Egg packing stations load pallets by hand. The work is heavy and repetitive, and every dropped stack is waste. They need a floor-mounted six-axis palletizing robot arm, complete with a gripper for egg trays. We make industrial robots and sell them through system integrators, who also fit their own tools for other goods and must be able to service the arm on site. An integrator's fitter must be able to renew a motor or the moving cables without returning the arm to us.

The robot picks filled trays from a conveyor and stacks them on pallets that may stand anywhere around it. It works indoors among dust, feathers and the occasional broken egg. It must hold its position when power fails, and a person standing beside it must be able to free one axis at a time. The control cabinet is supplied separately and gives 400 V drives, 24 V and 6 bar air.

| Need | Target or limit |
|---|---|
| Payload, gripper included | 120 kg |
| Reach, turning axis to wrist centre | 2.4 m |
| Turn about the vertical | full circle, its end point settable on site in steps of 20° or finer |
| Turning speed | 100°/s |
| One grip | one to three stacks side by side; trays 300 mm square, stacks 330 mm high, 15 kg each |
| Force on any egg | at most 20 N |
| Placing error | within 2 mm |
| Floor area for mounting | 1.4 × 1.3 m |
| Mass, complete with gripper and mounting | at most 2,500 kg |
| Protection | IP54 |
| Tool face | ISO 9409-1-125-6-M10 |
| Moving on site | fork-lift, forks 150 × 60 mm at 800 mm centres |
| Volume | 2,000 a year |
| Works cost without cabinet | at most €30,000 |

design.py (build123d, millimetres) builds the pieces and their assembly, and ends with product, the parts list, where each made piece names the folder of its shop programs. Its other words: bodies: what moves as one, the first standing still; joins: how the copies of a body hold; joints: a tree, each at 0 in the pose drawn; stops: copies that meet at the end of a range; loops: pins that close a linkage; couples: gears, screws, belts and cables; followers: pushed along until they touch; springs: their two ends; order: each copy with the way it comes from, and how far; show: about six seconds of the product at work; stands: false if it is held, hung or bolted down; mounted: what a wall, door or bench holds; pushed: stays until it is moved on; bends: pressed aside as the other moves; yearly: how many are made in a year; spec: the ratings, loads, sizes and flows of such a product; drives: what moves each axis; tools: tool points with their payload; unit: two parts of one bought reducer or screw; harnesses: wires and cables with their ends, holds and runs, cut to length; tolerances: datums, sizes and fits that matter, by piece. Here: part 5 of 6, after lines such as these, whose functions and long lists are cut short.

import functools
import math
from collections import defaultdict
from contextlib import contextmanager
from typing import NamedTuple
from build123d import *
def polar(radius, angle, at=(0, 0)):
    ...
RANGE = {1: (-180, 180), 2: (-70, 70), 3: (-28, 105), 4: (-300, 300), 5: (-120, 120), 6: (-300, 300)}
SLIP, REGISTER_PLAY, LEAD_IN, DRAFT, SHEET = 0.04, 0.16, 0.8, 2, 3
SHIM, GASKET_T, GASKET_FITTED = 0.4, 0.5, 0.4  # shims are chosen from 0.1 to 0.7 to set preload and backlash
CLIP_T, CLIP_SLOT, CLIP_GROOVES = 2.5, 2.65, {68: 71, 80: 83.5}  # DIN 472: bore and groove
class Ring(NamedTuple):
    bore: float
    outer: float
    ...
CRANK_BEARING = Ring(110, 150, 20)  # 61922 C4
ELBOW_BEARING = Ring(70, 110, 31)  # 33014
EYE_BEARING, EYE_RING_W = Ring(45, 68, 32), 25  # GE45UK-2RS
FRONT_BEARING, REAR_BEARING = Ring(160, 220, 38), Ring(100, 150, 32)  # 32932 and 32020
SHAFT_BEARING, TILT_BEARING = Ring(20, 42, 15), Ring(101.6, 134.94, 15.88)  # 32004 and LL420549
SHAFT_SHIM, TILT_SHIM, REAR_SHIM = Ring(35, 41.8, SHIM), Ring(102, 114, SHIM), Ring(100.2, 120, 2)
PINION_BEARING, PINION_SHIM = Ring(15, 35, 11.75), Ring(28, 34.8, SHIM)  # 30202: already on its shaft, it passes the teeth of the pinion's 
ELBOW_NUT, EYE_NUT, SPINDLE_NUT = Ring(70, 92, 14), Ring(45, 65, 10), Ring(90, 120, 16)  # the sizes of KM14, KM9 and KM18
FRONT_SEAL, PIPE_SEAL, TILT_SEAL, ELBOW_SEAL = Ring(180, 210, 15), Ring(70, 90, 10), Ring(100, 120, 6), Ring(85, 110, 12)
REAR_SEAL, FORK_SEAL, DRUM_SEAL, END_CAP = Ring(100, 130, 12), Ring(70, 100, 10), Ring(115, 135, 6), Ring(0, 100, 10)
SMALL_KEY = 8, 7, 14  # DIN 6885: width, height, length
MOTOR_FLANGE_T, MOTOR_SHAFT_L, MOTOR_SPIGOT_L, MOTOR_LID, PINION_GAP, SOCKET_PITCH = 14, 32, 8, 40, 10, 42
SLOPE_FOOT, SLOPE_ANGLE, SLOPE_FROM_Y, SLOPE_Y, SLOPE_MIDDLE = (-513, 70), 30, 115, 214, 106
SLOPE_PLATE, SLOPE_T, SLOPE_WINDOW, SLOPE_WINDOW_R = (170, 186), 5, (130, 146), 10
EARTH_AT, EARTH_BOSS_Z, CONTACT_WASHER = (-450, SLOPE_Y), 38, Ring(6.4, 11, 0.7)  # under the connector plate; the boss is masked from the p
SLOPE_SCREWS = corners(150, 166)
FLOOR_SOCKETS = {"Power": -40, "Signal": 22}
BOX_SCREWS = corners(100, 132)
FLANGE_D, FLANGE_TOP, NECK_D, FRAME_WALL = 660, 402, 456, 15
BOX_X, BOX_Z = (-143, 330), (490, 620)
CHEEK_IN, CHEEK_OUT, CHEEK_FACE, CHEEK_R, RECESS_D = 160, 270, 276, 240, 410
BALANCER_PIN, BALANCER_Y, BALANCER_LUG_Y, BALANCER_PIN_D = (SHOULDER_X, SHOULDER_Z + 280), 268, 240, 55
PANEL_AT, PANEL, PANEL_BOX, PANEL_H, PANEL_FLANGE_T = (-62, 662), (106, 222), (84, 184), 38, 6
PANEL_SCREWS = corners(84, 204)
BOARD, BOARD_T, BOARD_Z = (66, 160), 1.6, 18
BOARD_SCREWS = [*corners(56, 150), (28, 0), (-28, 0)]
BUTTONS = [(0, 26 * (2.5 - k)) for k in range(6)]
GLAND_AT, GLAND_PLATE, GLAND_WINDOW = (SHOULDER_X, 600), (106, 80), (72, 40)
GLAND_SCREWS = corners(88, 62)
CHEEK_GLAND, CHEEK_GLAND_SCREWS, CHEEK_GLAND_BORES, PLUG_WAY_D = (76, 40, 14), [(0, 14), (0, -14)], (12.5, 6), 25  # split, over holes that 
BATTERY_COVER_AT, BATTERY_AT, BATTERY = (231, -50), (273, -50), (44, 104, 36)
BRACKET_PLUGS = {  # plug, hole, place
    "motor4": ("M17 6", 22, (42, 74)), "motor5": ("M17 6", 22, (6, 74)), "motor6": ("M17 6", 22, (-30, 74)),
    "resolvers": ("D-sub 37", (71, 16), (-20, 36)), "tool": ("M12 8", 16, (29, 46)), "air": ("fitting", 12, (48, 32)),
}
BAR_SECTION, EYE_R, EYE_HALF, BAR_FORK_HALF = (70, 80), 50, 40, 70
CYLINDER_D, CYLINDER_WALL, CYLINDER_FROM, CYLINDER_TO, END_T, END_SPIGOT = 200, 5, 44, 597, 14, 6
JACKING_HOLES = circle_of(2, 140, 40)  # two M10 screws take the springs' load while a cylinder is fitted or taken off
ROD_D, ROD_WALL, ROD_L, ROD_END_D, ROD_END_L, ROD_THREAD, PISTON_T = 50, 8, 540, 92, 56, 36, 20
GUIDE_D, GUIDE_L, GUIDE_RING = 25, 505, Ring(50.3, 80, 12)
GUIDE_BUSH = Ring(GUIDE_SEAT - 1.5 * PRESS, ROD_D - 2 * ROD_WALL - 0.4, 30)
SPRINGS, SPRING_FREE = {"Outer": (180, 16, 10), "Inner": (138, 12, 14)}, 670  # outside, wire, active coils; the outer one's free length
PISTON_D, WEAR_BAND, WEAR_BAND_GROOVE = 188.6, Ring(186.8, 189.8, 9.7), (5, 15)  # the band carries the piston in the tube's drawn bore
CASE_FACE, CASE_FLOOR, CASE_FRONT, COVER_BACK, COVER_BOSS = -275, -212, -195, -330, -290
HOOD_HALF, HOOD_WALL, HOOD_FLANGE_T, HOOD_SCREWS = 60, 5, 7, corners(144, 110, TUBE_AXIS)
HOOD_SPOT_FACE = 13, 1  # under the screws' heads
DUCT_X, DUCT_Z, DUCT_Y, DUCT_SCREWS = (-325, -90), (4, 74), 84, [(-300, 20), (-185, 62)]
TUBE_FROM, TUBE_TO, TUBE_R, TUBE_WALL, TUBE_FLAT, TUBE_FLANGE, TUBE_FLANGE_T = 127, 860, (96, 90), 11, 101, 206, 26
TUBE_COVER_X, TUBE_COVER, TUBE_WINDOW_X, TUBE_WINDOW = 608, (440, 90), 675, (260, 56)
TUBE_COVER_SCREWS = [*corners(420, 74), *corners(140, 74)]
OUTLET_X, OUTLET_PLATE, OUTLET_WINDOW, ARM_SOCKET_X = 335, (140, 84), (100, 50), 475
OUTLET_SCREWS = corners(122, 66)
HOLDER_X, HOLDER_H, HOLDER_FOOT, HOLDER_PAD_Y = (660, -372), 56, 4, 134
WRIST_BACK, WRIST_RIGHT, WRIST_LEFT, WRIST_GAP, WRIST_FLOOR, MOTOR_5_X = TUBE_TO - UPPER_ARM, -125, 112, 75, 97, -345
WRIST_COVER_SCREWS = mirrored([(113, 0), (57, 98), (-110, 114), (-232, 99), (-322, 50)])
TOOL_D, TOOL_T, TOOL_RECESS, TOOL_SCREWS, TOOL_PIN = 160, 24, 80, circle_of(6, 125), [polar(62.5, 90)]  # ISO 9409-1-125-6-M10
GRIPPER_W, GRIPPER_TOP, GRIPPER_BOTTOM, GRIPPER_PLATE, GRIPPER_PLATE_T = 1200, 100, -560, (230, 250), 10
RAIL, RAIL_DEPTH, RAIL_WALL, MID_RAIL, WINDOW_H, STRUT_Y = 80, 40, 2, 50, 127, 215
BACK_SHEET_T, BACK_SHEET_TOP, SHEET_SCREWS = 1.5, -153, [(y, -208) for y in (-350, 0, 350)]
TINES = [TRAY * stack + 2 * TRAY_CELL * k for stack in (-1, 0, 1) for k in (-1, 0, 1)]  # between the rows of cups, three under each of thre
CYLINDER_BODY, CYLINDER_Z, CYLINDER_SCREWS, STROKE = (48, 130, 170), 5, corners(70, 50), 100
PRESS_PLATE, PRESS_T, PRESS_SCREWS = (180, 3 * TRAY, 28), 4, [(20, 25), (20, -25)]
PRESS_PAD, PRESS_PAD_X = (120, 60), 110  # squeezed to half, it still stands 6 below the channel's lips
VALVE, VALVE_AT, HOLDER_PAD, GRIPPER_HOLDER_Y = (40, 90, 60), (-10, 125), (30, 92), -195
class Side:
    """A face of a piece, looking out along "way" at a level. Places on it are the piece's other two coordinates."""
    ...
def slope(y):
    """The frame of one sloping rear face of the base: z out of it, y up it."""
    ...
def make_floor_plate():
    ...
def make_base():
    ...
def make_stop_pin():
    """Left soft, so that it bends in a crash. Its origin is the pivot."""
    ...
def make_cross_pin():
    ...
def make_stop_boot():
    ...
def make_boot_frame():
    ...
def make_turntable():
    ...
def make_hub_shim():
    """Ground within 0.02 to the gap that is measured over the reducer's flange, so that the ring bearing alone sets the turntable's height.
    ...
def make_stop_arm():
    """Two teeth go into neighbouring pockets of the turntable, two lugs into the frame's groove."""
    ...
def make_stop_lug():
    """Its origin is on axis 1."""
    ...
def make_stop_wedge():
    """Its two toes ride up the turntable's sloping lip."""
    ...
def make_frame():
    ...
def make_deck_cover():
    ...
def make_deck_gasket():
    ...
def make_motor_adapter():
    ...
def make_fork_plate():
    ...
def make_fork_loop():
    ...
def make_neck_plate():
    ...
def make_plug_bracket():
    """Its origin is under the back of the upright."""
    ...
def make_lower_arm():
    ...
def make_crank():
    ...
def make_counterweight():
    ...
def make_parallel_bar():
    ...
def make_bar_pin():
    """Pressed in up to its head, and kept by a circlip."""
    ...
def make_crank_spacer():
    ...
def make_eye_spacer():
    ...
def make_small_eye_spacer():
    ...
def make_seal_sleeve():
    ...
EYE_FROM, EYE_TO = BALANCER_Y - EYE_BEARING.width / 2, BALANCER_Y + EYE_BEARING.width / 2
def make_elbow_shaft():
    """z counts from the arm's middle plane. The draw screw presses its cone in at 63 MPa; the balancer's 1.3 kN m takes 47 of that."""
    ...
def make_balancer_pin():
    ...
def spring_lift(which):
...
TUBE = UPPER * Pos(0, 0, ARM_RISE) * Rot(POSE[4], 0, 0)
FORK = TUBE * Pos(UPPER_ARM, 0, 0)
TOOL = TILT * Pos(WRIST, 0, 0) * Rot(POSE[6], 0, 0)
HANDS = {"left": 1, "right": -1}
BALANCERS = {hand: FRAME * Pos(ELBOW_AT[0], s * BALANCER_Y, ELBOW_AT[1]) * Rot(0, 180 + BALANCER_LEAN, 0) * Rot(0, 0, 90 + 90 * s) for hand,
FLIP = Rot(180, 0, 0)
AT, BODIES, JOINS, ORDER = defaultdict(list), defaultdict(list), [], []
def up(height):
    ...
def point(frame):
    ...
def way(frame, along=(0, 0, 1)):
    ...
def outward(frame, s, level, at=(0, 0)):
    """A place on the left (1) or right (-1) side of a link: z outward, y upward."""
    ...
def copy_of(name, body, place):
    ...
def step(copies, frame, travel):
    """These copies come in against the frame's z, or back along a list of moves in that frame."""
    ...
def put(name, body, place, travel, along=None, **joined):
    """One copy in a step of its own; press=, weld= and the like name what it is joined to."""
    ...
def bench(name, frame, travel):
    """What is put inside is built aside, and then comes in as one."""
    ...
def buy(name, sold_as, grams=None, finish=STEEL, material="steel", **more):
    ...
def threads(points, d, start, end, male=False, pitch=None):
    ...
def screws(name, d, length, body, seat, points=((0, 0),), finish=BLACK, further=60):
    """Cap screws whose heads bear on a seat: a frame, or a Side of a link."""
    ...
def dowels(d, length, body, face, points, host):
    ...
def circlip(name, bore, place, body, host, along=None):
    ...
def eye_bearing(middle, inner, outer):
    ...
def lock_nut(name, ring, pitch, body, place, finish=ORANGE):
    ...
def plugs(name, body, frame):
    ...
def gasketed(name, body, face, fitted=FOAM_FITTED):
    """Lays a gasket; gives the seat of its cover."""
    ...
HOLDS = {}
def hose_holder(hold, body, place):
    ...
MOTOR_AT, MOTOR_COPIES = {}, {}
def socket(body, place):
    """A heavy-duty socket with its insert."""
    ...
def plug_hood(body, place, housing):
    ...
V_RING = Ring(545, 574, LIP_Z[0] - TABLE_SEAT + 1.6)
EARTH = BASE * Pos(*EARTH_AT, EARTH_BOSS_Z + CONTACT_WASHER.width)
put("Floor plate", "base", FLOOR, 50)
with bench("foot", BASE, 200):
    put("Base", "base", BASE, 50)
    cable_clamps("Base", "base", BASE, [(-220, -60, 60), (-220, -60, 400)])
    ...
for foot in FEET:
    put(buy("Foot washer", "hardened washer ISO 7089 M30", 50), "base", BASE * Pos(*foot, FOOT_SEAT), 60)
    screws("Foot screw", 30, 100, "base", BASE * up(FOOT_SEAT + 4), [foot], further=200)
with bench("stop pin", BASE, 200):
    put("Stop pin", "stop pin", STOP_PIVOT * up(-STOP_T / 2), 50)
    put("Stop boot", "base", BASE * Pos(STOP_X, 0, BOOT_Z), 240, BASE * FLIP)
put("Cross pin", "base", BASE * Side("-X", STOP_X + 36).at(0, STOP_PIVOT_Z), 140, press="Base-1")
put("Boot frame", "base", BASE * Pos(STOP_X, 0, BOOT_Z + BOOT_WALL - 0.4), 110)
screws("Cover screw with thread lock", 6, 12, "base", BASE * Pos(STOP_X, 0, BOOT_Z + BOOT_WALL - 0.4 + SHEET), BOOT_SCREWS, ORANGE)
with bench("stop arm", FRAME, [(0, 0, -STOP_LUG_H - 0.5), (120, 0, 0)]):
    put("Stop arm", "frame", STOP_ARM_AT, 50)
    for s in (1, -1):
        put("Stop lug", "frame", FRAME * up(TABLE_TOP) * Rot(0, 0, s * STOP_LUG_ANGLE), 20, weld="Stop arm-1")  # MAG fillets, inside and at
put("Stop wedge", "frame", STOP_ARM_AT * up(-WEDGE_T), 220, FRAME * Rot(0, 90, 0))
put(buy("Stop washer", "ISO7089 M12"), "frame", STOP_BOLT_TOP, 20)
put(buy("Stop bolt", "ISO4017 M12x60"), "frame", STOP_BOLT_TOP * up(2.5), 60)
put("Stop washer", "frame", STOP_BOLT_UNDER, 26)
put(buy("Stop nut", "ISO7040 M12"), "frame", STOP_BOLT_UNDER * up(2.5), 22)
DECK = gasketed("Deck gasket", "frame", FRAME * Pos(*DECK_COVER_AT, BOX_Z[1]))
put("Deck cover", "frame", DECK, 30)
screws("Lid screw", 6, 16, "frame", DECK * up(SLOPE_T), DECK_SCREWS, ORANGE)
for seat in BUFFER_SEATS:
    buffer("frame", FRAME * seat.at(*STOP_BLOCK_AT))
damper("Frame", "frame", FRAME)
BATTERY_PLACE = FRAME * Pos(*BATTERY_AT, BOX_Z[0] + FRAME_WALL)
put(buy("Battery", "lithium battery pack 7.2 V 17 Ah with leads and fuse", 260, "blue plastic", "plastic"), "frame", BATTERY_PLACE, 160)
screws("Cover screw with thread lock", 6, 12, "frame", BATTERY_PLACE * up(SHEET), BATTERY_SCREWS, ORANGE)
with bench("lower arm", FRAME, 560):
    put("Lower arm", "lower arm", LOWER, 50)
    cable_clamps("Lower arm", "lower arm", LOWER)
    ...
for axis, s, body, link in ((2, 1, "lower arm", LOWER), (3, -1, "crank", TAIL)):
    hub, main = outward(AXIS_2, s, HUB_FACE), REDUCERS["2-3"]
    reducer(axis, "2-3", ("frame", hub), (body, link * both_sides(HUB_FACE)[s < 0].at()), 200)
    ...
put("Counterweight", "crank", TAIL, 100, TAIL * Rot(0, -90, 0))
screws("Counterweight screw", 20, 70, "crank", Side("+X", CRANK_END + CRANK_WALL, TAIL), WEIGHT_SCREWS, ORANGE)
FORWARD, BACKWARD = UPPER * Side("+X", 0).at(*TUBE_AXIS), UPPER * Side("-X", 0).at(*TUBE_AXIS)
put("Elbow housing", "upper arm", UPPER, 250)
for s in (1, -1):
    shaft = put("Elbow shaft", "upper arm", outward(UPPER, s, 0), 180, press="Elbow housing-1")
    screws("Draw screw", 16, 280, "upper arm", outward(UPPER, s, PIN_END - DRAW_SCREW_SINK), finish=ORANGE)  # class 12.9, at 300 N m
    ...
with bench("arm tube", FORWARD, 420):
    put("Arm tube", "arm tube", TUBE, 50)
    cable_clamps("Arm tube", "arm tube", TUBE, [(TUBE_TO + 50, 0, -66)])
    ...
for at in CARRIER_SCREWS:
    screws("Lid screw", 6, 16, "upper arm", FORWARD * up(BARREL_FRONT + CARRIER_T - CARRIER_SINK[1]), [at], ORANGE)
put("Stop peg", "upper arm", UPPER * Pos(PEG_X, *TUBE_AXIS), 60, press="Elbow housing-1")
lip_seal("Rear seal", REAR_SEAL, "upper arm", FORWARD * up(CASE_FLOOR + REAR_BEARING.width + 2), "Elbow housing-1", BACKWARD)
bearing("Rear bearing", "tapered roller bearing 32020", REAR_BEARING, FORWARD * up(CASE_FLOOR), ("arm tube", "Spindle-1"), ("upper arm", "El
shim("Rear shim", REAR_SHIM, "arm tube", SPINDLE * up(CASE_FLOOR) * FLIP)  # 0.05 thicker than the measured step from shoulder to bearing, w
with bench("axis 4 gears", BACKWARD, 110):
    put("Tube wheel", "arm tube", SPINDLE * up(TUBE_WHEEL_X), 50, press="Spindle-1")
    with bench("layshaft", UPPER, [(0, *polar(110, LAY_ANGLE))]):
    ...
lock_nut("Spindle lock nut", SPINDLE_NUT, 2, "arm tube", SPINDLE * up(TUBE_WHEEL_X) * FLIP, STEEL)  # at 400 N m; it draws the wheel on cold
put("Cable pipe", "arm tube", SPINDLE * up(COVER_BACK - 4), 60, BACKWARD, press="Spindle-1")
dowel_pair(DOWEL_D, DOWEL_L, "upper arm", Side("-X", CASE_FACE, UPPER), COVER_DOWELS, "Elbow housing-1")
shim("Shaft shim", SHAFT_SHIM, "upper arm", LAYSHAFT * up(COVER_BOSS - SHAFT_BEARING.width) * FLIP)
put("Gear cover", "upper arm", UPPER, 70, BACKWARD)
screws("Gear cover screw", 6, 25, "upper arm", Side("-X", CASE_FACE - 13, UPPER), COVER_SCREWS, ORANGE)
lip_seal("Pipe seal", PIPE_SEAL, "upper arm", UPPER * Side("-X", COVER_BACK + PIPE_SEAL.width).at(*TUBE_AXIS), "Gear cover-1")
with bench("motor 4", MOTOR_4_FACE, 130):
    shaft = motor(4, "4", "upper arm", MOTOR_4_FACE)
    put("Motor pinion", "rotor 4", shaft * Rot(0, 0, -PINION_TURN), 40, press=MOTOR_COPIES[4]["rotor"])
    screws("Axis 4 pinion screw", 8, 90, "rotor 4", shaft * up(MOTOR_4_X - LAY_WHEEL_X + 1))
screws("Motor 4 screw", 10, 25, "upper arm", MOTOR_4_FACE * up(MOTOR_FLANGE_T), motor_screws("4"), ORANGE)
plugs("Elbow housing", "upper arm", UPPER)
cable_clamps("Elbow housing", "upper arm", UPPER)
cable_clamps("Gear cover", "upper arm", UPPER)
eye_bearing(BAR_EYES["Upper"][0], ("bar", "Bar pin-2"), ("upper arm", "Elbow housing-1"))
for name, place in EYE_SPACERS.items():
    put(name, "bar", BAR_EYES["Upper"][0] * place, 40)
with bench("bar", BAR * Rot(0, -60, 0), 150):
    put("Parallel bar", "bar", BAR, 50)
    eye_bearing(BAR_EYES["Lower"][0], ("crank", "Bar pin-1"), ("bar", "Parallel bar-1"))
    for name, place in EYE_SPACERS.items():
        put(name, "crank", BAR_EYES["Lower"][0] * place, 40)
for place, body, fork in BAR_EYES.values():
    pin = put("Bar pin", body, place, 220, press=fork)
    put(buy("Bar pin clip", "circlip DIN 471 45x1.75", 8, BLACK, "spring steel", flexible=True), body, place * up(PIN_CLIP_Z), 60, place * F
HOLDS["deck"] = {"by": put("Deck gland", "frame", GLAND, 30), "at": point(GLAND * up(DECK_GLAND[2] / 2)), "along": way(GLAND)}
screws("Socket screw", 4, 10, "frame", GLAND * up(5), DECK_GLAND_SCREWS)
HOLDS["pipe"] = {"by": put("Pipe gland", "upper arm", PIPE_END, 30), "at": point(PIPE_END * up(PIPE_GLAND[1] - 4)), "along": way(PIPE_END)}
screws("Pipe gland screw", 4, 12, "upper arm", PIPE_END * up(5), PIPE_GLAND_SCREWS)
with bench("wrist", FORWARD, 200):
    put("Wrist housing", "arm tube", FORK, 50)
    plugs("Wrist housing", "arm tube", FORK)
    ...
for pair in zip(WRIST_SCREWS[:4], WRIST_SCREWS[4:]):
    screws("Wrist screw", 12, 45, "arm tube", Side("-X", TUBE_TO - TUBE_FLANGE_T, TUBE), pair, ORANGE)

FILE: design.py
for n, (hand, s) in enumerate(HANDS.items(), 1):
    axis, shell, rod = BALANCERS[hand], f"{hand} balancer", f"{hand} rod"
    eye, end = outward(axis, -1, 0), axis * up(CYLINDER_TO) * FLIP
    with bench(shell, eye, 180):
        cap = put("Balancer cap", shell, axis * up(CYLINDER_FROM), 30)
        ear = put("Balancer ear", shell, eye, 30, axis * FLIP, weld=cap)  # MAG fillets
        guide = put("Guide tube", shell, axis * up(CYLINDER_FROM + 10), 30, weld=cap)
        put("Guide bush", shell, axis * up(CYLINDER_FROM + 10 + GUIDE_L - GUIDE_BUSH.width), 40, press=guide)
        shell_tube = put("Balancer tube", shell, axis * up(CYLINDER_FROM + END_T), 540, weld=cap)
        with bench(rod, axis, 540):
            piston = put("Piston", rod, axis * up(PISTON_AT), 30)
            put("Piston rod", rod, axis * up(PISTON_AT + 6), 30, weld=piston)
            band = buy("Wear band", "piston guide strip 9.7x1.5, PTFE with bronze, cut for a 190 bore", 27, "#6a5238 plastic", "PTFE", flexible=True)
            put(band, rod, axis * up(PISTON_AT + (sum(WEAR_BAND_GROOVE) - WEAR_BAND.width) / 2), 30, axis * FLIP, snap=piston)
        for which in SPRINGS:
            put(f"{which} spring", shell, axis * up(PISTON_AT + PISTON_T + spring_lift(which)), 560)
        wall = put("Balancer end", shell, end, 140, axis, weld=shell_tube)
        put("Guide ring", shell, end * up(6), 120, axis)
        circlip("Guide ring clip", GUIDE_RING.outer, end * up(6 - CLIP_T), shell, wall, axis)
        for place in Side("-Z", CYLINDER_FROM, axis).all(JACKING_HOLES):
            put(buy("Jacking hole plug", "ISO4026 M10x10", finish=ORANGE), shell, place, 20)
        plugs("Balancer cap", shell, axis * up(CYLINDER_FROM))
        rod_eye = outward(axis, -1, 0, (0, BALANCER_L))
        with bench(f"{hand} rod end", axis, 50):
            stud = put("Rod stud", rod, axis * up(BALANCER_L - ROD_END_L), 30)
            eye_bearing(rod_eye, ("frame", f"Balancer pin-{n}"), (rod, put("Rod eye", rod, rod_eye, 30, axis, weld=stud)))
        eye_bearing(eye, ("upper arm", f"Elbow shaft-{n}"), (shell, ear))
    lock_nut("Eye lock nut", EYE_NUT, 1.5, "upper arm", outward(UPPER, s, EYE_TO))
    lock_nut("Eye lock nut", EYE_NUT, 1.5, "frame", outward(FRAME, s, EYE_TO, BALANCER_PIN))

# ---------------------------------------------------------------- sockets, boards and covers
CONNECTOR_FACE, ACCESS_FACE = (gasketed("Plate gasket", "base", BASE * slope(s * SLOPE_Y)) for s in (1, -1))
for name, face in (("Connector plate", CONNECTOR_FACE), ("Access plate", ACCESS_FACE)):
    put(name, "base", face, 30)
    screws("Lid screw", 6, 16, "base", face * up(SLOPE_T), SLOPE_SCREWS, ORANGE)
BATTERY_LID = gasketed("Plate gasket", "frame", FRAME * Pos(*BATTERY_COVER_AT, BOX_Z[1]))
put("Battery cover", "frame", BATTERY_LID, [(0, 0, 10), (200, 0, 0)])
screws("Lid screw", 6, 16, "frame", BATTERY_LID * up(SLOPE_T), SLOPE_SCREWS, ORANGE, 40)
TUBE_LID = gasketed("Tube gasket", "arm tube", outward(TUBE, 1, TUBE_FLAT, (TUBE_COVER_X, 0)))
put("Tube cover", "arm tube", TUBE_LID, 30)
screws("Cover screw with thread lock", 6, 12, "arm tube", TUBE_LID * up(SHEET), TUBE_COVER_SCREWS, ORANGE)
SOCKET_AT = {name: CONNECTOR_FACE * Pos(u, 0, SLOPE_T) for name, u in FLOOR_SOCKETS.items()} | {"Arm": outward(TUBE, -1, TUBE_FLAT, (ARM_SOCKET_X, 0)) * Rot(0, 0, 90)}
SOCKETS = {name: socket("arm tube" if name == "Arm" else "base", place) for name, place in SOCKET_AT.items()}
put(buy("Junction box", "junction box with terminals and air inlet", 600, "#3a3c3e paint", "aluminium"), "base", ACCESS_FACE * up(SLOPE_T), 30)
screws("Socket screw", 4, 10, "base", ACCESS_FACE * up(SLOPE_T + 5), BOX_SCREWS)
OUTLET = gasketed("Outlet gasket", "arm tube", outward(TUBE, -1, TUBE_FLAT, (OUTLET_X, 0)))
with bench("air outlet", OUTLET, 50):
    put("Outlet plate", "arm tube", OUTLET, 30)
    put(buy("Air coupling", "self-closing air coupling M16x1", 110, "chrome", "brass", threads=threads([(0, 0)], 16, 0, -10, True, 1)), "arm tube", OUTLET * up(SHEET), 30)
    put(buy("Coupling nut", "bulkhead nut M16x1", 9, "chrome", "brass", threads=threads([(0, 0)], 16, 0, 6, pitch=1)), "arm tube", OUTLET * FLIP, 20)
screws("Cover screw with thread lock", 6, 12, "arm tube", OUTLET * up(SHEET), OUTLET_SCREWS, ORANGE)
for s, cover, board in ((-1, "Brake panel cover", "Brake board"), (1, "Measuring board cover", "Measuring board")):
    gland, panel = (gasketed(name, "frame", outward(FRAME, s, CHEEK_FACE, at), GASKET_FITTED) for name, at in (("Gland gasket", GLAND_AT), ("Panel gasket", PANEL_AT)))
    put("Gland plate", "frame", gland, 30)
    screws("Cover screw with thread lock", 6, 12, "frame", gland * up(SHEET), GLAND_SCREWS, ORANGE)
    buy("Cheek gland", "split flange cable gland for two cables, {} and {} mm, with gasket, IP54".format(*CHEEK_GLAND_BORES), 30, ORANGE, "PA6")
    entry = put("Cheek gland", "frame", gland * up(SHEET), 30)
    screws("Socket screw", 4, 10, "frame", gland * up(SHEET + 5), CHEEK_GLAND_SCREWS)
    for name, u in (("motor", SOCKET_PITCH / 2), ("resolver", -SOCKET_PITCH / 2)):
        HOLDS[f"{name}{2 if s > 0 else 3} gland"] = {"by": entry, "at": point(gland * Pos(u, 0, SHEET + CHEEK_GLAND[2] / 2)), "along": way(gland)}
    with bench(board.lower(), panel, 60):
        inward = panel * up(BOARD_Z) * Rot(0, 180, 0)
        put(cover, "frame", panel, 30)
        with bench(board.lower() + " with its parts", inward, 50):
            card = put(board, "frame", inward, 30)
            for at in BUTTONS * (s < 0):
                put(buy("Brake button", "push button 12x12, 24 V 2 A, with cap", 4, "white plastic", "plastic"), "frame", panel * Pos(*at, BOARD_Z), 20, solder=card)
        screws("Board screw", 3, 8, "frame", inward * up(BOARD_T), BOARD_SCREWS)
    screws("Lid screw", 6, 16, "frame", panel * up(PANEL_FLANGE_T), PANEL_SCREWS, ORANGE)
put("Button membrane", "frame", AT["Brake panel cover"][0] * up(PANEL_H), 20, glue="Brake panel cover-1")
put("Cable hood", "upper arm", UPPER, 130, BACKWARD)
screws("Lid screw", 6, 16, "upper arm", Side("-X", COVER_BACK - HOOD_FLANGE_T, UPPER).sunk(HOOD_SPOT_FACE[1]), HOOD_SCREWS, ORANGE)
for place in Side("+Y", EYE_HALF, UPPER).all(DUCT_SCREWS):
    put("Guard spacer", "upper arm", place, 30)
put("Cable guard", "upper arm", UPPER * Side("-Y", DUCT_Y).at(), 30, outward(UPPER, 1, 0))
screws("Long lid screw", 6, 55, "upper arm", Side("+Y", DUCT_Y, UPPER), DUCT_SCREWS, ORANGE)
put("Wrist gasket", "arm tube", FORK * Side("+Y", WRIST_LEFT).at(), 50)
put("Wrist cable cover", "arm tube", FORK * Side("+Y", WRIST_LEFT + GASKET_FITTED).at(), 50)
screws("Lid screw", 6, 16, "arm tube", Side("+Y", WRIST_LEFT + GASKET_FITTED + 6, FORK), WRIST_COVER_SCREWS, ORANGE)
HOODS = {name: plug_hood("arm tube" if name == "Arm" else "base", place, SOCKETS[name][0]) for name, place in SOCKET_AT.items()}
hose_holder("tube holder", "arm tube", outward(TUBE, -1, TUBE_FLAT, (HOLDER_X[0], 0)))
hose_holder("wrist holder", "arm tube", outward(FORK, -1, HOLDER_PAD_Y, (HOLDER_X[1], 0)))

# ---------------------------------------------------------------- gripper, TIG welded
FACE = TOOL * Side("+X", 0).at()
RAIL_X, FRONT_X = GRIPPER_PLATE_T + RAIL_DEPTH / 2, 2 * GRIPPER_PLATE_T + RAIL_DEPTH
CYLINDER_AT = TOOL * Pos(FRONT_X + CYLINDER_BODY[0] / 2, 0, CYLINDER_Z)
dowels(10, 20, "tool flange", Side("+X", 0, TOOL), TOOL_PIN, "Tool flange-1")  # m6 in the standard's H7, driven in by hand and shut in by the top rail
with bench("gripper", FACE, 50):
    under_rail = GRIPPER_TOP - RAIL
    top = put("Top rail", "tool flange", outward(TOOL, -1, 0, (RAIL_X, under_rail + RAIL / 2)), 60, FACE)
    posts = [put("End post", "tool flange", TOOL * Pos(RAIL_X, s * (GRIPPER_W - RAIL) / 2, under_rail - POST_L / 2), 60, FACE, weld=top) for s in (1, -1)]
    struts = [put("Strut", "tool flange", TOOL * Pos(RAIL_X, s * STRUT_Y, under_rail - WINDOW_H / 2), 60, FACE, weld=top) for s in (1, -1)]
    middle = put("Middle rail", "tool flange", outward(TOOL, -1, 0, (RAIL_X, under_rail - WINDOW_H - MID_RAIL / 2)), 60, FACE, weld=posts + struts)
    bottom = put("Tine rail", "tool flange", outward(TOOL, -1, 0, (RAIL_X, GRIPPER_BOTTOM + RAIL_DEPTH / 2)), 60, FACE, weld=posts)
    for y in TINES:
        put("Tine", "tool flange", FACE * Pos(y, GRIPPER_BOTTOM + RAIL_DEPTH / 2, GRIPPER_PLATE_T), 60, weld=bottom)
    put("Sheet bar", "tool flange", FACE * up(GRIPPER_PLATE_T), 60, weld=posts)
    put("Gripper plate", "tool flange", FACE, 30, FACE * FLIP, weld=[top, middle])
    put("Cylinder plate", "tool flange", FACE * up(FRONT_X - GRIPPER_PLATE_T), 30, weld=[top, middle])
    put("Back sheet", "tool flange", FACE * up(GRIPPER_PLATE_T - BACK_SHEET_T), 30, FACE * FLIP, weld=[bottom, *posts])
    put("Holder pad", "tool flange", TOOL * Pos(RAIL_X, GRIPPER_HOLDER_Y, GRIPPER_TOP), 30, weld=top)
    hose_holder("gripper holder", "tool flange", AT["Holder pad"][0] * up(GRIPPER_PLATE_T))
    screws("Sheet screw with thread lock", 6, 12, "tool flange", Side("-X", GRIPPER_PLATE_T - BACK_SHEET_T, TOOL), SHEET_SCREWS, "stainless steel")
screws("Gripper screw", 10, 30, "tool flange", FACE * up(GRIPPER_PLATE_T), TOOL_SCREWS, "stainless steel")
GUIDED_CYLINDER = f"guided pneumatic cylinder, bore 40, stroke {STROKE}, with two position switches on an M8 socket"
step([copy_of(buy("Press cylinder", GUIDED_CYLINDER, 2100, "aluminium", "aluminium"), "tool flange", CYLINDER_AT), copy_of(buy("Press cylinder slide", GUIDED_CYLINDER, 1200, threads=threads([(0, y) for _, y in PRESS_SCREWS], 6, -CYLINDER_BODY[2] / 2 - 14, -CYLINDER_BODY[2] / 2 - 2)), "press", CYLINDER_AT)], FACE, 30)
screws("Cylinder screw", 6, 55, "tool flange", Side("+X", CYLINDER_BODY[0] / 2, CYLINDER_AT), CYLINDER_SCREWS, "stainless steel")
PRESS_AT = CYLINDER_AT * Pos(-PRESS_SCREWS[0][0], 0, -CYLINDER_BODY[2] / 2 - 14) * FLIP
put("Press plate", "press", PRESS_AT, 30)
screws("Sheet screw with thread lock", 6, 12, "press", PRESS_AT * up(PRESS_T), PRESS_SCREWS, "stainless steel")
put("Press pad", "press", PRESS_AT * Side("-Y", 0).at(PRESS_PAD_X, PRESS_T + PRESS_PAD[1] / 2), 50, PRESS_AT, glue="Press plate-1")
# 1.5 bar and the plate's weight press with 260 N: 6 N an egg on three stacks, 17 on one
put(buy("Valve", "5/2 solenoid valve 24 V 2 W with pressure regulator set to 1.5 bar, exhaust throttles and conduit inlet", 520, GREY, "aluminium"), "tool flange", FACE * up(FRONT_X), 30)
screws("Valve screw", 6, 50, "tool flange", FACE * up(FRONT_X + VALVE[0]), VALVE_SCREWS, "stainless steel")

# ================================================================ wiring
# The controller stands in a cabinet of its own, with the fuses; all supplies come through the base's sockets and its junction box.
#   Motors: six three-phase drives, 400 V, with the currents of MOTOR_LEADS (three times that at peak), each by a screened cable with its earth core.
#     The screens are clamped all round in the glands of their metal plugs. The base is earthed from the power socket's leading PE terminal.
#   Brakes: 24 V 4 A and the controller's two lines, RELEASE and ENABLE, go to the brake board, and from there a pair to each motor.
#   Resolvers and thermistors: one screened cable of twisted pairs a motor to the measuring board, fed with 24 V 0.3 A or by the 7.2 V battery; RS-485 to the controller.
#   Gripper: 24 V 0.5 A for the valve and the cylinder's two switches, and air at 6 bar, from the junction box to the socket and coupling on the arm tube.
#   The stop buttons are on the cabinet and its pendant: they open the motor contactors and both brake lines.
#   Through the arm tube the cables lie loose in a braid, and are of a torsion grade for 360 degrees a metre each way.
# The robot has two finished harnesses, which part at the frame's plug bracket. The base harness is laid in the open base and drawn up through turntable and frame as they go on.
#   The arm harness is fed in through the tube's cover window and is renewed alone. Every plug passes its holes, and the glands and clamps are split.
MOTOR_LEADS = {1: (1.5, 9), 2: (2.5, 13), 3: (2.5, 13), 4: (1.5, 6.5), 5: (0.75, 4.5), 6: (0.5, 2)}  # mm2, A
BRAKE_OHMS = {1: 36, 2: 30, 3: 30, 4: 40, 5: 48, 6: 72}
PHASES = {"U": "brown", "V": "black", "W": "grey", "PE": "green-yellow"}
MOTOR_6_PLUGS, FRAME_ON, WRIST_ON = {"motor": "M12 power 6", "resolver": "M8 12"}, "Frame screw-1", "Wrist screw-8"
FRAME_AXES, ARM_AXES = (1, 2, 3), (4, 5, 6)
SIGNAL_COLOURS = ["white", "brown", "green", "yellow", "grey", "pink", "blue", "red"]
BRAKE_SUPPLY = {"+24V_IN": ("red", 3.7), "GND": ("blue", 3.7), "RELEASE": ("orange", 3.7), "ENABLE": ("violet", 0.1)}
RESOLVER_CABLE = "8x0.14 screened robot cable"
SERIAL, TOOL_LINES = ["+24V", "GND", "A", "B", "PTC0", "PTC6"], ["VALVE", "VALVE_0V", "SWITCH_24V", "UP", "SWITCH_0V", "DOWN"]


def led(frame, *points):
    return [point(frame * Pos(at)) for at in points]


def tied(*via):
    return {"via": list(via), "cover": "ties"}


def wire_end(on, by, mouth, **more):
    return {"on": on, "by": by, "at": point(mouth), "out": way(mouth), "row": way(mouth, (1, 0, 0)), **more}


def open_end(x, y, d):
    return {"by": "open", "at": point(FLOOR * Pos(x, y, d / 2 + 1)), "out": way(FLOOR, (0.8, 0.6, 0))}


def breakout(frame, at, along):
    return {"at": point(frame * Pos(at)), "along": way(frame, along)}


def heavy_duty(name, outside):
    housing, insert = SOCKETS[name]
    on, drawn, mouth = (insert, HOODS[name], HOOD_MOUTH) if outside else (housing, insert, FLIP)
    return wire_end(on, "heavy-duty 40", SOCKET_AT[name] * mouth, drawn=drawn, amps=16, keyed="coding pins")


def signal_cable(kind, start, end, nets, first=1, screen=(), **more):
    """first: its first pin at the start; screen: where the screen lands at each end."""
    cores = [[net, str(first + k), str(k + 1), colour, 0.1] for k, (net, colour) in enumerate(zip(nets, SIGNAL_COLOURS))]
    return {"kind": kind, "from": start, "to": end, "cores": cores + [["GND", *screen, "screen", 0]] * bool(screen), **more}


def air_hose(start, end):
    return {"kind": "PU hose 6x4", "d": 6, "from": start, "to": end}


def resolver_nets(n):
    bank = "AB"[n > 3]
    return [f"EXC_{bank}+", f"EXC_{bank}-", f"SIN{n}", "REF", f"COS{n}", "REF", f"PTC{n - 1}", f"PTC{n}"]


def phase_cores(n):
    return [[f"{phase}{n}", str(4 * n - 4 + k), str(k), colour, MOTOR_LEADS[n][1] * (phase != "PE")] for k, (phase, colour) in enumerate(PHASES.items(), 1)]


def brake_wires(n):
    """Net, pin at the brake board, pin at the motor, colour, amps."""
    return [[net, str(n + 6 * k), str(5 + k), colour, round(24 / BRAKE_OHMS[n], 2)] for k, (net, colour) in enumerate(((f"BRAKE{n}", "red"), ("RETURN", "blue")))]


def held(*names, **more):
    return {name: HOLDS[name] | more for name in names}


def motor_ends(n, size, **more):
    plugs = {"leads": "lead"} if n == 6 else {"motor": "M17 6", "resolver": "M12 12"}
    return {f"{name}{n}": wire_end(MOTOR_COPIES[n]["housing"], by, MOTOR_AT[n] * mouth, **more) for (name, by), mouth in zip(plugs.items(), motor_sockets(size))}


def frame_joint(side, other, **more):
    """The sockets behind the plug bracket, or the plugs before it."""
    face = Side(side, -SHEET / 2, BRACKET_PLACE)
    return {f"{name}_joint": wire_end("Plug bracket-1", by, face.at(*at), mates=f"{other}.{name}_joint", keyed="inserts coded by axis", **more) for name, (by, _, at) in BRACKET_PLUGS.items()}


def wrist_joint(s, suffix, mates, **more):
    """One side of the two inline pairs under the tube's cover, at which the wrist comes off."""
    return {name + suffix: {"by": by, "at": point(TUBE * Pos(750, 70, z)), "out": way(TUBE, (s, 0, 0)), "body": "arm tube", "mates": mates.format(name), **more}
            for (name, by), z in zip(MOTOR_6_PLUGS.items(), (9, -9))}


def shoulder_runs(n, s, start, lengths):
    """Out through the cheek's gland and up to the motor."""
    gland = outward(FRAME, s, CHEEK_FACE, GLAND_AT)
    return [{"via": [start, inside, *led(gland, (u, -20, -90)), f"{name}{n} gland", outside, *led(gland, (u, 25, 150), (u, 95, 208)), f"{name}{n}"], "cover": "orange sleeve"}
            for name, u, (inside, outside) in zip(("motor", "resolver"), (SOCKET_PITCH / 2, -SOCKET_PITCH / 2), lengths)]


def motor_cable(n, start, end, cores):
    return {"kind": f"4x{MOTOR_LEADS[n][0]} screened robot cable", "from": start, "to": end, "cores": cores}


def pin_to_pin(cores):
    return [[net, pin, pin, *rest] for net, _, pin, *rest in cores]


def arm_resolver_cables(end):
    return [signal_cable(RESOLVER_CABLE, "resolvers_joint", f"{end}{n}", resolver_nets(n), 1 + 9 * k, (str(9 + 9 * k), "9" if end == "channel" else "shell")) for k, n in enumerate(ARM_AXES)]


AXIS_1_LOOP = [(*polar(r, angle), z) for r, angle, z in ((345, 260, 62), (315, 278, 120), (262, 262, 180), (228, 225, 165), (203, 185, 170), (193, 163, 235), (190, 158, 300))]
BOX_FLOOR = ACCESS_FACE * up(SLOPE_T + 45) * FLIP
BASE_MOTOR_ENDS = {n: f"motor{n}" + "_joint" * (n in ARM_AXES) for n in RANGE}
BASE_HARNESS = {
    "name": "Base harness",
    "after": "Earth screw-1",
    "ends": {
        "power": heavy_duty("Power", False), "signal": heavy_duty("Signal", False),
        "earth": wire_end("Earth screw-1", "ring M6", EARTH * Rot(0, 90, 0)) | {"row": way(EARTH)},
        "terminals": wire_end("Junction box-1", "ferrule", BOX_FLOOR * Pos(-16, 0), pitch=5),
        "air_in": wire_end("Junction box-1", "fitting", BOX_FLOOR * Pos(16, 0)),
        "brake_in": {"board": "Brake board-1", "ref": "J1"}, "brakes": {"board": "Brake board-1", "ref": "J2"},
        "serial": {"board": "Measuring board-1", "ref": "J1"},
        **{f"channel{n}": {"board": "Measuring board-1", "ref": f"J{n + 1}", "keyed": "numbered sleeves and stepped lengths"} for n in RANGE},
        **{name: end for n, size in zip(FRAME_AXES, ("1", "2-3", "2-3")) for name, end in motor_ends(n, size, after=f"Motor screw-{4 * n}").items()},
        **frame_joint("+Y", "Arm harness", after=FRAME_ON),
    },
    "holds": {
        **held("inlet", "base"), **held("neck", "wall", "floor", after=FRAME_ON), **{name: hold | {"after": hold["by"]} for name, hold in HOLDS.items() if "gland" in name},
        "sockets": breakout(BASE, (-345, 175, 75), (0.5, -0.8, -0.3)),
        "box": breakout(BASE, (-275, -222, 62), (0.6, -0.8, 0)),
        "right": breakout(FRAME, (-62, -150, 515), (0, 0.4, 0.9)),
        "left": breakout(FRAME, (-78, 170, 552), (0.3, 1, 0.1)),
    },
    "runs": [
        ["power", 200, "sockets"], ["signal", 180, "sockets"], ["earth", 130, "sockets"], ["terminals", 290, "box"], ["air_in", 295, "box"],
        tied("sockets", 80, "inlet", 355, *led(BASE, (-345, -40, 50)), "box", 105, "base"),
        tied("base", 1400, *led(BASE, *AXIS_1_LOOP), "neck", 95, "right", 245, "wall", 96, "left", 225, "floor"),
        *(["right", length, *led(FRAME, (40, -130, 535), (150, -80, 520), (180, y - 20, 495)), f"{name}1"] for name, y, length in (("motor", 21, 400), ("resolver", -21, 375))),
        *shoulder_runs(3, -1, "right", ((420, 310), (380, 320))), *shoulder_runs(2, 1, "left", ((375, 310), (420, 320))),
        *(tied("right", length, *led(FRAME, (-62, -200, 585)), name) for name, length in (("brake_in", 230), ("brakes", 250))),
        ["left", 155, "serial"], *(["left", 290 - 10 * n, *led(FRAME, (-100 + 12 * n, 205, 610)), f"channel{n}"] for n in RANGE),
        *(["floor", length, f"{name}_joint"] for name, length in zip(BRACKET_PLUGS, (205, 185, 170, 190, 205, 250))),
    ],
    "wires": [
        ["PE", "power.PE", "earth.1", "6 mm2 green-yellow"],
        *([net, f"power.{24 + k}", f"brake_in.{k}", f"AWG18 PTFE {colour}", amps] for k, (net, (colour, amps)) in enumerate(BRAKE_SUPPLY.items(), 1)),
        *([net, f"brakes.{a}", f"{end}.{b}", f"AWG22 PTFE 600 V {colour}", amps] for n, end in BASE_MOTOR_ENDS.items() for net, a, b, colour, amps in brake_wires(n)),
    ],
    "cables": [
        *(motor_cable(n, "power", end, phase_cores(n)) for n, end in BASE_MOTOR_ENDS.items()),
        *(signal_cable(RESOLVER_CABLE, f"channel{n}", f"resolver{n}", resolver_nets(n), screen=("9", "shell")) for n in FRAME_AXES),
        *arm_resolver_cables("channel"),
        signal_cable("6x0.25 screened robot cable", "signal", "serial", SERIAL, screen=("7", "7")),
        signal_cable("6x0.25 robot cable", "terminals", "tool_joint", TOOL_LINES),
        air_hose("air_in", "air_joint"),
    ],
}
ARM_HARNESS = {
    "name": "Arm harness",
    "after": "Bar pin-2",
    "ends": {
        **frame_joint("-Y", "Base harness"), "tool": heavy_duty("Arm", False), "air_out": wire_end("Air coupling-1", "fitting", OUTLET * up(SHEET - 10) * FLIP),
        **motor_ends(4, "4"), **motor_ends(5, "5", after=WRIST_ON), **wrist_joint(-1, "6", "Wrist harness.{}_in", after=WRIST_ON),
    },
    "holds": {**held("ceiling", "hub", "fork", "lever", "web", "hood", "tube"), **held("deck", "pipe", after="Pipe gland-1"), "elbow": breakout(UPPER, (-292, 58, 42), (-1, 0, 0.2))},
    "runs": [
        *([f"{name}_joint", length, "ceiling"] for name, length in zip(BRACKET_PLUGS, (165, 140, 120, 140, 165, 210))),
        tied("ceiling", 270, *led(FRAME, (20, -70, 555)), "deck", 545, *led(FRAME, (20, -8, 720), (170, -8, 740), (285, -8, 830)), "hub"),
        tied("hub", 615, *led(LOWER, (85, -8, 250), (45, 40, 560)), "fork"),
        tied("fork", 548, *led(LOWER, (20, 56, 815)), *led(UPPER, (-135, 60, -20)), "lever"),
        tied("lever", 58, "elbow", 185, *led(UPPER, (-375, 34, 72)), "hood"),
        {"via": ["elbow", 340, *led(UPPER, (-335, 10, 64), (-320, -70, 62), (-250, -108, 58)), "web"], "cover": "orange sleeve"},
        *({"via": ["web", length, *led(UPPER, (-60, y + 40, 100), (30, y, 62)), f"{name}4"], "cover": "orange sleeve"} for name, y, length in (("motor", -194, 298), ("resolver", -236, 332))),
        {"via": ["hood", 128, "pipe", 1030, *led(TUBE, (0, 0, 0), (300, 0, 0)), "tube"], "cover": "braid"},
        ["tube", 110, "motor5"], ["tube", 125, "resolver5"], ["tube", 165, "motor6"], ["tube", 180, "resolver6"],
        ["tube", 320, *led(TUBE, (620, -20, 25), (580, -45, 50), (500, -45, 20)), "tool"],
        ["tube", 440, *led(TUBE, (620, -20, -25), (580, -45, -50), (380, -45, -20)), "air_out"],
    ],
    "wires": [[net, f"motor{n}_joint.{pin}", f"motor{n}.{pin}", f"AWG22 PTFE 600 V {colour}", amps] for n in ARM_AXES for net, _, pin, colour, amps in brake_wires(n)],
    "cables": [
        *(motor_cable(n, f"motor{n}_joint", f"motor{n}", pin_to_pin(phase_cores(n))) for n in ARM_AXES),
        *arm_resolver_cables("resolver"),
        signal_cable("6x0.25 robot cable", "tool_joint", "tool", TOOL_LINES),
        air_hose("air_joint", "air_out"),
    ],
}
WRIST_HARNESS = {  # motor 6's own leads: their plugs go ahead of it, out through the trunnion
    "name": "Wrist harness",
    "after": "Axis 6 case screw-1",
    "ends": {**wrist_joint(1, "_in", "Arm harness.{}6"), **motor_ends(6, "6")},
    "holds": held("wrist", "trunnion"),
    "runs": [  # axis 5 winds the cables onto the trunnion, out of a loop that rolls behind it
        *([f"{name}_in", length, *led(FORK, (-400, 70, z), (-290, 74, z + 5), (-195, 102, z + 30), (-135, 104, z + 28), (-105, 108, -12)), "wrist"] for name, z, length in (("motor", 6, 490), ("resolver", -6, 500))),
        ["wrist", 620, *led(FORK, (-185, 110, -72), (-240, 110, 0), (-175, 110, 72), (0, 112, 72), (66, 113, 28)), "trunnion"],
        ["trunnion", 228, *led(FORK, (0, 126, -64), (-24, 131, -36), (-6, 92, 0)), "leads6"],
    ],
    "cables": [
        {"kind": "6x0.34 screened robot cable 600 V", "from": "motor_in", "to": "leads6", "cores": pin_to_pin(phase_cores(6) + brake_wires(6))},
        signal_cable(RESOLVER_CABLE, "leads6", "resolver_in", resolver_nets(6), 7, ("15", "shell")),
    ],
}


def floor_cable(name, end, to, length, cable):
    return {"name": name, "ends": {"robot": end, "cabinet": open_end(*to, cable["d"])}, "runs": [["robot", length, "cabinet"]], "cables": [cable]}


POWER_CORES = [[net, pin, pin, colour + " 4 mm2" * (n in (2, 3)), amps] for n in RANGE for net, pin, _, colour, amps in phase_cores(n)]
POWER_CORES += [[net, str(24 + k), str(24 + k), *wire] for k, (net, wire) in enumerate(BRAKE_SUPPLY.items(), 1)] + [["PE", "PE", "PE", PHASES["PE"] + " 6 mm2", 0]]
VALVE_MIDDLE = TOOL * Pos(FRONT_X + VALVE[0] / 2, *VALVE_AT)
VALVE_INLET, VALVE_OUTLET = Side("-Y", -VALVE[1] / 2, VALVE_MIDDLE), Side("+Y", VALVE[1] / 2, VALVE_MIDDLE)
CYLINDER_PORTS = Side("+Y", CYLINDER_BODY[1] / 2, CYLINDER_AT)
HARNESSES = [
    BASE_HARNESS,
    ARM_HARNESS,
    WRIST_HARNESS,
    {
        "name": "Battery lead",
        "after": "Battery-1",
        "ends": {"pack": wire_end("Battery-1", "lead", BATTERY_PLACE * Side("+Y", BATTERY[1] / 2).at(8, 22)), "board": {"board": "Measuring board-1", "ref": "J8"}},
        "holds": {"floor": {"by": "tape", "on": "Frame-1", **breakout(FRAME, (190, 150, BOX_Z[0] + FRAME_WALL + 2), (-0.6, 0.8, 0))}},
        "runs": [{"via": ["pack", 195, "floor", 400, *led(FRAME, (40, 215, 530), (-70, 230, 580)), "board"], "cover": "twisted"}],
        "wires": [["VBAT", "pack.1", "board.1", "AWG24 red", 0.1], ["GND", "pack.2", "board.2", "AWG24 black", 0.1]],
    },
    floor_cable("Power floor cable", heavy_duty("Power", True), (-850, 130), 385, {"kind": "29x2.5 screened grey cable", "d": 25, "from": "robot", "to": "cabinet", "cores": POWER_CORES}),
    floor_cable("Signal floor cable", heavy_duty("Signal", True), (-830, 80), 365, signal_cable("6x0.5 screened grey cable", "robot", "cabinet", SERIAL, screen=("7", "7"), d=14)),
    floor_cable("Gripper floor cable", wire_end("Junction box-1", "lead", ACCESS_FACE * up(SLOPE_T) * BOX_MOUTH), (-720, -330), 285, signal_cable("6x0.5 grey cable", "robot", "cabinet", TOOL_LINES, d=7)),
    floor_cable("Air floor hose", wire_end("Junction box-1", "fitting", ACCESS_FACE * up(SLOPE_T) * BOX_AIR), (-726, -318), 285, air_hose("robot", "cabinet")),
    {
        "name": "Gripper hose",
        "ends": {
            "plug": heavy_duty("Arm", True), "coupling": wire_end("Air coupling-1", "fitting", OUTLET * up(SHEET + 46)),
            "coil": wire_end("Valve-1", "M8 3", VALVE_INLET.at(0, 10)), "inlet": wire_end("Valve-1", "fitting", VALVE_INLET.at(0, -8)),
            "switches": wire_end("Press cylinder-1", "M8 4", Side("-Y", -CYLINDER_BODY[1] / 2, CYLINDER_AT).at(0, 62)),
        },
        "holds": {name: hold for name, hold in HOLDS.items() if "holder" in name},
        "runs": [
            ["plug", 115, "tube holder"], ["coupling", 370, *led(TUBE, (380, -175, -35), (520, -160, -38)), "tube holder"],
            {"via": ["tube holder", 272, "wrist holder", 1270, *led(UPPER, (1090, -195, 120), (1220, -200, -50), (1430, -250, -30), (1400, -290, 200), (1410, -200, 380)), "gripper holder"], "cover": "conduit 32"},
            *(["gripper holder", length, *led(TOOL, (115, -170, 155)), end] for end, length in (("coil", 165), ("inlet", 200), ("switches", 235))),
        ],
        "cables": [signal_cable("2x0.5 robot cable", "plug", "coil", TOOL_LINES[:2]), signal_cable("4x0.25 robot cable", "plug", "switches", TOOL_LINES[2:], 3), air_hose("coupling", "inlet")],
    },
    *({"name": f"Press {name} hose", "ends": {"valve": wire_end("Valve-1", "fitting", VALVE_OUTLET.at(0, port)), "cylinder": wire_end("Press cylinder-1", "fitting", CYLINDER_PORTS.at(0, z))},
       "runs": [["valve", length, "cylinder"]], "cables": [air_hose("valve", "cylinder")]} for name, port, z, length in (("down", 2, 62, 125), ("up", 18, -52, 250))),
]


if __name__ == "__main__":
    assembly = Compound(children=[
        *[at * make_floor_plate() for at in AT["Floor plate"]],  # Floor plate
        *[at * make_base() for at in AT["Base"]],  # Base
        *[at * make_cable_clamp("Trunk") for at in AT["Trunk cable clamp"]],  # Trunk cable clamp
        *[at * make_plug("Grease") for at in AT["Grease plug"]],  # Grease plug
        *[at * make_plug("Blanking") for at in AT["Blanking plug"]],  # Blanking plug

        *[at * make_ring(CONTACT_WASHER) for at in AT["Contact washer"]],  # Contact washer
        *[at * make_cap_screw(6, 12) for at in AT["Earth screw"]],  # Earth screw
        *[at * make_reducer_case("1") for at in AT["Reducer 1 case"]],  # Reducer 1 case
        *[at * make_reducer_carrier("1") for at in AT["Reducer 1 carrier"]],  # Reducer 1 carrier
        *[at * make_reducer_disc("1") for at in AT["Reducer 1 disc"]],  # Reducer 1 disc
        *[at * make_reducer_crankshaft("1") for at in AT["Reducer 1 crankshaft"]],  # Reducer 1 crankshaft
        *[at * make_o_ring(279.2) for at in AT["O-ring 279"]],  # O-ring 279
        *[at * make_o_ring(215) for at in AT["O-ring 215"]],  # O-ring 215
        *[at * make_cap_screw(16, 130) for at in AT["Axis 1 output screw"]],  # Axis 1 output screw
        *[at * make_ring_bearing("outer") for at in AT["Axis 1 bearing outer ring"]],  # Axis 1 bearing outer ring
        *[at * make_ring_bearing("inner") for at in AT["Axis 1 bearing inner ring"]],  # Axis 1 bearing inner ring
        *[at * make_cap_screw(12, 65) for at in AT["Axis 1 bearing screw"]],  # Axis 1 bearing screw
        *[at * make_hub_shim() for at in AT["Hub shim"]],  # Hub shim
        *[at * make_turntable() for at in AT["Turntable"]],  # Turntable
        *[at * make_ring(V_RING) for at in AT["Axis 1 seal"]],  # Axis 1 seal
        *[at * make_dowel(10, 30) for at in AT["Dowel 10x30"]],  # Dowel 10x30
        *[at * make_diamond_pin(10, 30) for at in AT["Diamond pin 10x30"]],  # Diamond pin 10x30
        *[at * make_cap_screw(12, 70) for at in AT["Axis 1 case screw"]],  # Axis 1 case screw
        *[at * make_motor_housing("1") for at in AT["Motor 1 housing"]],  # Motor 1 housing
        *[at * make_motor_stator("1") for at in AT["Motor 1 stator"]],  # Motor 1 stator
        *[at * make_motor_rotor("1") for at in AT["Motor 1 rotor"]],  # Motor 1 rotor
        *[at * make_motor_brake("1") for at in AT["Motor 1 brake"]],  # Motor 1 brake
        *[at * make_motor_resolver() for at in AT["Motor 1 resolver"]],  # Motor 1 resolver
        *[at * make_o_ring(125.2) for at in AT["O-ring 125"]],  # O-ring 125
        *[at * make_input_gear("1") for at in AT["Reducer 1 input gear"]],  # Reducer 1 input gear
        *[at * make_cap_screw(8, 40) for at in AT["Pinion screw"]],  # Pinion screw
        *[at * make_cap_screw(10, 30) for at in AT["Motor screw"]],  # Motor screw
        *[at * make_frame() for at in AT["Frame"]],  # Frame
        *[at * make_neck_plate() for at in AT["Neck plate"]],  # Neck plate
        *[at * make_plug_bracket() for at in AT["Plug bracket"]],  # Plug bracket
        *[at * make_cable_clamp("Long arm") for at in AT["Long arm cable clamp"]],  # Long arm cable clamp
        *[at * make_cable_clamp("Arm") for at in AT["Arm cable clamp"]],  # Arm cable clamp
        *[at * make_cap_screw(12, 130) for at in AT["Frame screw"]],  # Frame screw
        *[at * make_ring(Ring(31, 56, 4)) for at in AT["Foot washer"]],  # Foot washer
        *[at * make_cap_screw(30, 100) for at in AT["Foot screw"]],  # Foot screw
        *[at * make_stop_pin() for at in AT["Stop pin"]],  # Stop pin
        *[at * make_stop_boot() for at in AT["Stop boot"]],  # Stop boot
        *[at * make_cross_pin() for at in AT["Cross pin"]],  # Cross pin
        *[at * make_boot_frame() for at in AT["Boot frame"]],  # Boot frame
        *[at * make_cap_screw(6, 12) for at in AT["Cover screw with thread lock"]],  # Cover screw with thread lock
        *[at * make_stop_arm() for at in AT["Stop arm"]],  # Stop arm
        *[at * make_stop_lug() for at in AT["Stop lug"]],  # Stop lug
        *[at * make_stop_wedge() for at in AT["Stop wedge"]],  # Stop wedge
        *[at * make_ring(Ring(13, 24, 2.5)) for at in AT["Stop washer"]],  # Stop washer
        *[at * make_stop_bolt() for at in AT["Stop bolt"]],  # Stop bolt
        *[at * make_stop_nut() for at in AT["Stop nut"]],  # Stop nut
        *[at * make_deck_gasket() for at in AT["Deck gasket"]],  # Deck gasket
        *[at * make_deck_cover() for at in AT["Deck cover"]],  # Deck cover
        *[at * make_deck_gland() for at in AT["Deck gland"]],  # Deck gland
        *[at * make_buffer() for at in AT["Main buffer"]],  # Main buffer
        *[at * make_damper_plate() for at in AT["Damper plate"]],  # Damper plate
        *[at * make_damper_block() for at in AT["Damper block"]],  # Damper block
        *[at * make_cap_screw(8, 20) for at in AT["Damper screw"]],  # Damper screw
        *[at * make_battery() for at in AT["Battery"]],  # Battery
        *[at * make_lower_arm() for at in AT["Lower arm"]],  # Lower arm
        *[at * make_crank() for at in AT["Crank"]],  # Crank
        *[at * make_bearing(CRANK_BEARING, "inner") for at in AT["Crank bearing inner ring"]],  # Crank bearing inner ring
        *[at * make_bearing(CRANK_BEARING, "outer") for at in AT["Crank bearing outer ring"]],  # Crank bearing outer ring
        *[at * make_crank_spacer() for at in AT["Crank spacer"]],  # Crank spacer
        *[at * make_reducer_case("2-3") for at in AT["Reducer 2 and 3 case"]],  # Reducer 2 and 3 case
        *[at * make_reducer_carrier("2-3") for at in AT["Reducer 2 and 3 carrier"]],  # Reducer 2 and 3 carrier
        *[at * make_reducer_disc("2-3") for at in AT["Reducer 2 and 3 disc"]],  # Reducer 2 and 3 disc
        *[at * make_reducer_crankshaft("2-3") for at in AT["Reducer 2 and 3 crankshaft"]],  # Reducer 2 and 3 crankshaft
        *[at * make_o_ring(278) for at in AT["O-ring 278"]],  # O-ring 278
        *[at * make_o_ring(245) for at in AT["O-ring 245"]],  # O-ring 245
        *[at * make_o_ring(111) for at in AT["O-ring 111"]],  # O-ring 111
        *[at * make_cap_screw(12, 60) for at in AT["Main case screw"]],  # Main case screw
        *[at * make_cap_screw(16, 140) for at in AT["Main output screw"]],  # Main output screw
        *[at * make_motor_adapter() for at in AT["Motor adapter"]],  # Motor adapter
        *[at * make_cap_screw(8, 25) for at in AT["Adapter screw"]],  # Adapter screw
        *[at * make_motor_housing("2-3") for at in AT["Motor 2 and 3 housing"]],  # Motor 2 and 3 housing
        *[at * make_motor_stator("2-3") for at in AT["Motor 2 and 3 stator"]],  # Motor 2 and 3 stator
        *[at * make_motor_rotor("2-3") for at in AT["Motor 2 and 3 rotor"]],  # Motor 2 and 3 rotor
        *[at * make_motor_brake("2-3") for at in AT["Motor 2 and 3 brake"]],  # Motor 2 and 3 brake
        *[at * make_motor_resolver() for at in AT["Motor 2 and 3 resolver"]],  # Motor 2 and 3 resolver
        *[at * make_input_gear("2-3") for at in AT["Reducer 2 and 3 input gear"]],  # Reducer 2 and 3 input gear
        *[at * make_balancer_pin() for at in AT["Balancer pin"]],  # Balancer pin
        *[at * make_fork_plate() for at in AT["Fork plate"]],  # Fork plate
        *[at * make_fork_loop() for at in AT["Fork loop"]],  # Fork loop
        *[at * make_cap_screw(12, 30) for at in AT["Fork screw"]],  # Fork screw
        *[at * make_counterweight() for at in AT["Counterweight"]],  # Counterweight
        *[at * make_cap_screw(20, 70) for at in AT["Counterweight screw"]],  # Counterweight screw
        *[at * make_elbow_housing() for at in AT["Elbow housing"]],  # Elbow housing
        *[at * make_elbow_shaft() for at in AT["Elbow shaft"]],  # Elbow shaft
        *[at * make_cap_screw(16, 280) for at in AT["Draw screw"]],  # Draw screw
        *[at * make_lip_seal(FORK_SEAL) for at in AT["Fork seal"]],  # Fork seal
        *[at * make_bearing(ELBOW_BEARING, "inner") for at in AT["Elbow bearing inner ring"]],  # Elbow bearing inner ring
        *[at * make_bearing(ELBOW_BEARING, "outer") for at in AT["Elbow bearing outer ring"]],  # Elbow bearing outer ring
        *[at * make_seal_sleeve() for at in AT["Seal sleeve"]],  # Seal sleeve
        *[at * make_lock_nut(ELBOW_NUT) for at in AT["Elbow lock nut"]],  # Elbow lock nut
        *[at * make_lip_seal(ELBOW_SEAL) for at in AT["Elbow seal"]],  # Elbow seal
        *[at * make_arm_tube() for at in AT["Arm tube"]],  # Arm tube
        *[at * make_cable_clamp("Hood") for at in AT["Hood cable clamp"]],  # Hood cable clamp
        *[at * make_seal_carrier() for at in AT["Seal carrier"]],  # Seal carrier
        *[at * make_lip_seal(FRONT_SEAL) for at in AT["Front seal"]],  # Front seal
        *[at * make_bearing(FRONT_BEARING, "inner") for at in AT["Front bearing inner ring"]],  # Front bearing inner ring
        *[at * make_bearing(FRONT_BEARING, "outer") for at in AT["Front bearing outer ring"]],  # Front bearing outer ring
        *[at * make_spindle() for at in AT["Spindle"]],  # Spindle
        *[at * make_trailing_ring() for at in AT["Trailing ring"]],  # Trailing ring
        *[at * make_trailing_lug() for at in AT["Trailing lug"]],  # Trailing lug
        *[at * make_stop_driver() for at in AT["Stop driver"]],  # Stop driver
        *[at * make_stop_peg() for at in AT["Stop peg"]],  # Stop peg
        *[at * make_cap_screw(12, 55) for at in AT["Spindle screw"]],  # Spindle screw
        *[at * make_lip_seal(REAR_SEAL) for at in AT["Rear seal"]],  # Rear seal
        *[at * make_bearing(REAR_BEARING, "inner") for at in AT["Rear bearing inner ring"]],  # Rear bearing inner ring
        *[at * make_bearing(REAR_BEARING, "outer") for at in AT["Rear bearing outer ring"]],  # Rear bearing outer ring
        *[at * make_ring(REAR_SHIM) for at in AT["Rear shim"]],  # Rear shim
        *[at * make_bearing(SHAFT_BEARING, "inner") for at in AT["Shaft bearing inner ring"]],  # Shaft bearing inner ring
        *[at * make_bearing(SHAFT_BEARING, "outer") for at in AT["Shaft bearing outer ring"]],  # Shaft bearing outer ring
        *[at * make_tube_wheel() for at in AT["Tube wheel"]],  # Tube wheel
        *[at * make_lock_nut(SPINDLE_NUT) for at in AT["Spindle lock nut"]],  # Spindle lock nut
        *[at * make_cable_pipe() for at in AT["Cable pipe"]],  # Cable pipe
        *[at * make_layshaft() for at in AT["Layshaft"]],  # Layshaft
        *[at * make_key(SMALL_KEY) for at in AT["Wheel key"]],  # Wheel key
        *[at * make_lay_wheel() for at in AT["Lay wheel"]],  # Lay wheel
        *[at * make_dowel(6, 16) for at in AT["Dowel 6x16"]],  # Dowel 6x16
        *[at * make_diamond_pin(6, 16) for at in AT["Diamond pin 6x16"]],  # Diamond pin 6x16
        *[at * make_ring(SHAFT_SHIM) for at in AT["Shaft shim"]],  # Shaft shim
        *[at * make_bearing(PINION_BEARING, "inner") for at in AT["Pinion bearing inner ring"]],  # Pinion bearing inner ring
        *[at * make_bearing(PINION_BEARING, "outer") for at in AT["Pinion bearing outer ring"]],  # Pinion bearing outer ring
        *[at * make_ring(PINION_SHIM) for at in AT["Pinion shim"]],  # Pinion shim
        *[at * make_gear_cover() for at in AT["Gear cover"]],  # Gear cover
        *[at * make_cap_screw(6, 25) for at in AT["Gear cover screw"]],  # Gear cover screw
        *[at * make_lip_seal(PIPE_SEAL) for at in AT["Pipe seal"]],  # Pipe seal
        *[at * make_pipe_gland() for at in AT["Pipe gland"]],  # Pipe gland
        *[at * make_cap_screw(4, 12) for at in AT["Pipe gland screw"]],  # Pipe gland screw
        *[at * make_motor_housing("4") for at in AT["Motor 4 housing"]],  # Motor 4 housing
        *[at * make_motor_stator("4") for at in AT["Motor 4 stator"]],  # Motor 4 stator
        *[at * make_motor_rotor("4") for at in AT["Motor 4 rotor"]],  # Motor 4 rotor
        *[at * make_motor_brake("4") for at in AT["Motor 4 brake"]],  # Motor 4 brake
        *[at * make_motor_resolver() for at in AT["Motor 4 resolver"]],  # Motor 4 resolver
        *[at * make_o_ring(105.2) for at in AT["O-ring 105"]],  # O-ring 105
        *[at * make_motor_pinion() for at in AT["Motor pinion"]],  # Motor pinion
        *[at * make_cap_screw(8, 90) for at in AT["Axis 4 pinion screw"]],  # Axis 4 pinion screw
        *[at * make_cap_screw(10, 25) for at in AT["Motor 4 screw"]],  # Motor 4 screw
        *[at * make_plug("Oil") for at in AT["Oil plug"]],  # Oil plug
        *[at * make_cable_clamp("Short arm") for at in AT["Short arm cable clamp"]],  # Short arm cable clamp
        *[at * make_cable_clamp("Branch") for at in AT["Branch cable clamp"]],  # Branch cable clamp
        *[at * make_bearing(EYE_BEARING, "inner") for at in AT["Eye bearing inner ring"]],  # Eye bearing inner ring
        *[at * make_bearing(EYE_BEARING, "outer") for at in AT["Eye bearing outer ring"]],  # Eye bearing outer ring
        *[at * make_circlip(EYE_BEARING.outer) for at in AT["Eye clip"]],  # Eye clip
        *[at * make_eye_spacer() for at in AT["Eye spacer"]],  # Eye spacer
        *[at * make_small_eye_spacer() for at in AT["Small eye spacer"]],  # Small eye spacer
        *[at * make_parallel_bar() for at in AT["Parallel bar"]],  # Parallel bar
        *[at * make_bar_pin() for at in AT["Bar pin"]],  # Bar pin
        *[at * make_pin_clip() for at in AT["Bar pin clip"]],  # Bar pin clip
        *[at * make_wrist_housing() for at in AT["Wrist housing"]],  # Wrist housing
        *[at * make_lip_seal(TILT_SEAL) for at in AT["Tilt seal"]],  # Tilt seal
        *[at * make_tilt_housing() for at in AT["Tilt housing"]],  # Tilt housing
        *[at * make_tilt_gasket() for at in AT["Tilt gasket"]],  # Tilt gasket
        *[at * make_tilt_lid() for at in AT["Tilt lid"]],  # Tilt lid
        *[at * make_bearing(TILT_BEARING, "inner") for at in AT["Tilt bearing inner ring"]],  # Tilt bearing inner ring
        *[at * make_bearing(TILT_BEARING, "outer") for at in AT["Tilt bearing outer ring"]],  # Tilt bearing outer ring
        *[at * make_tilt_wheel() for at in AT["Tilt wheel"]],  # Tilt wheel
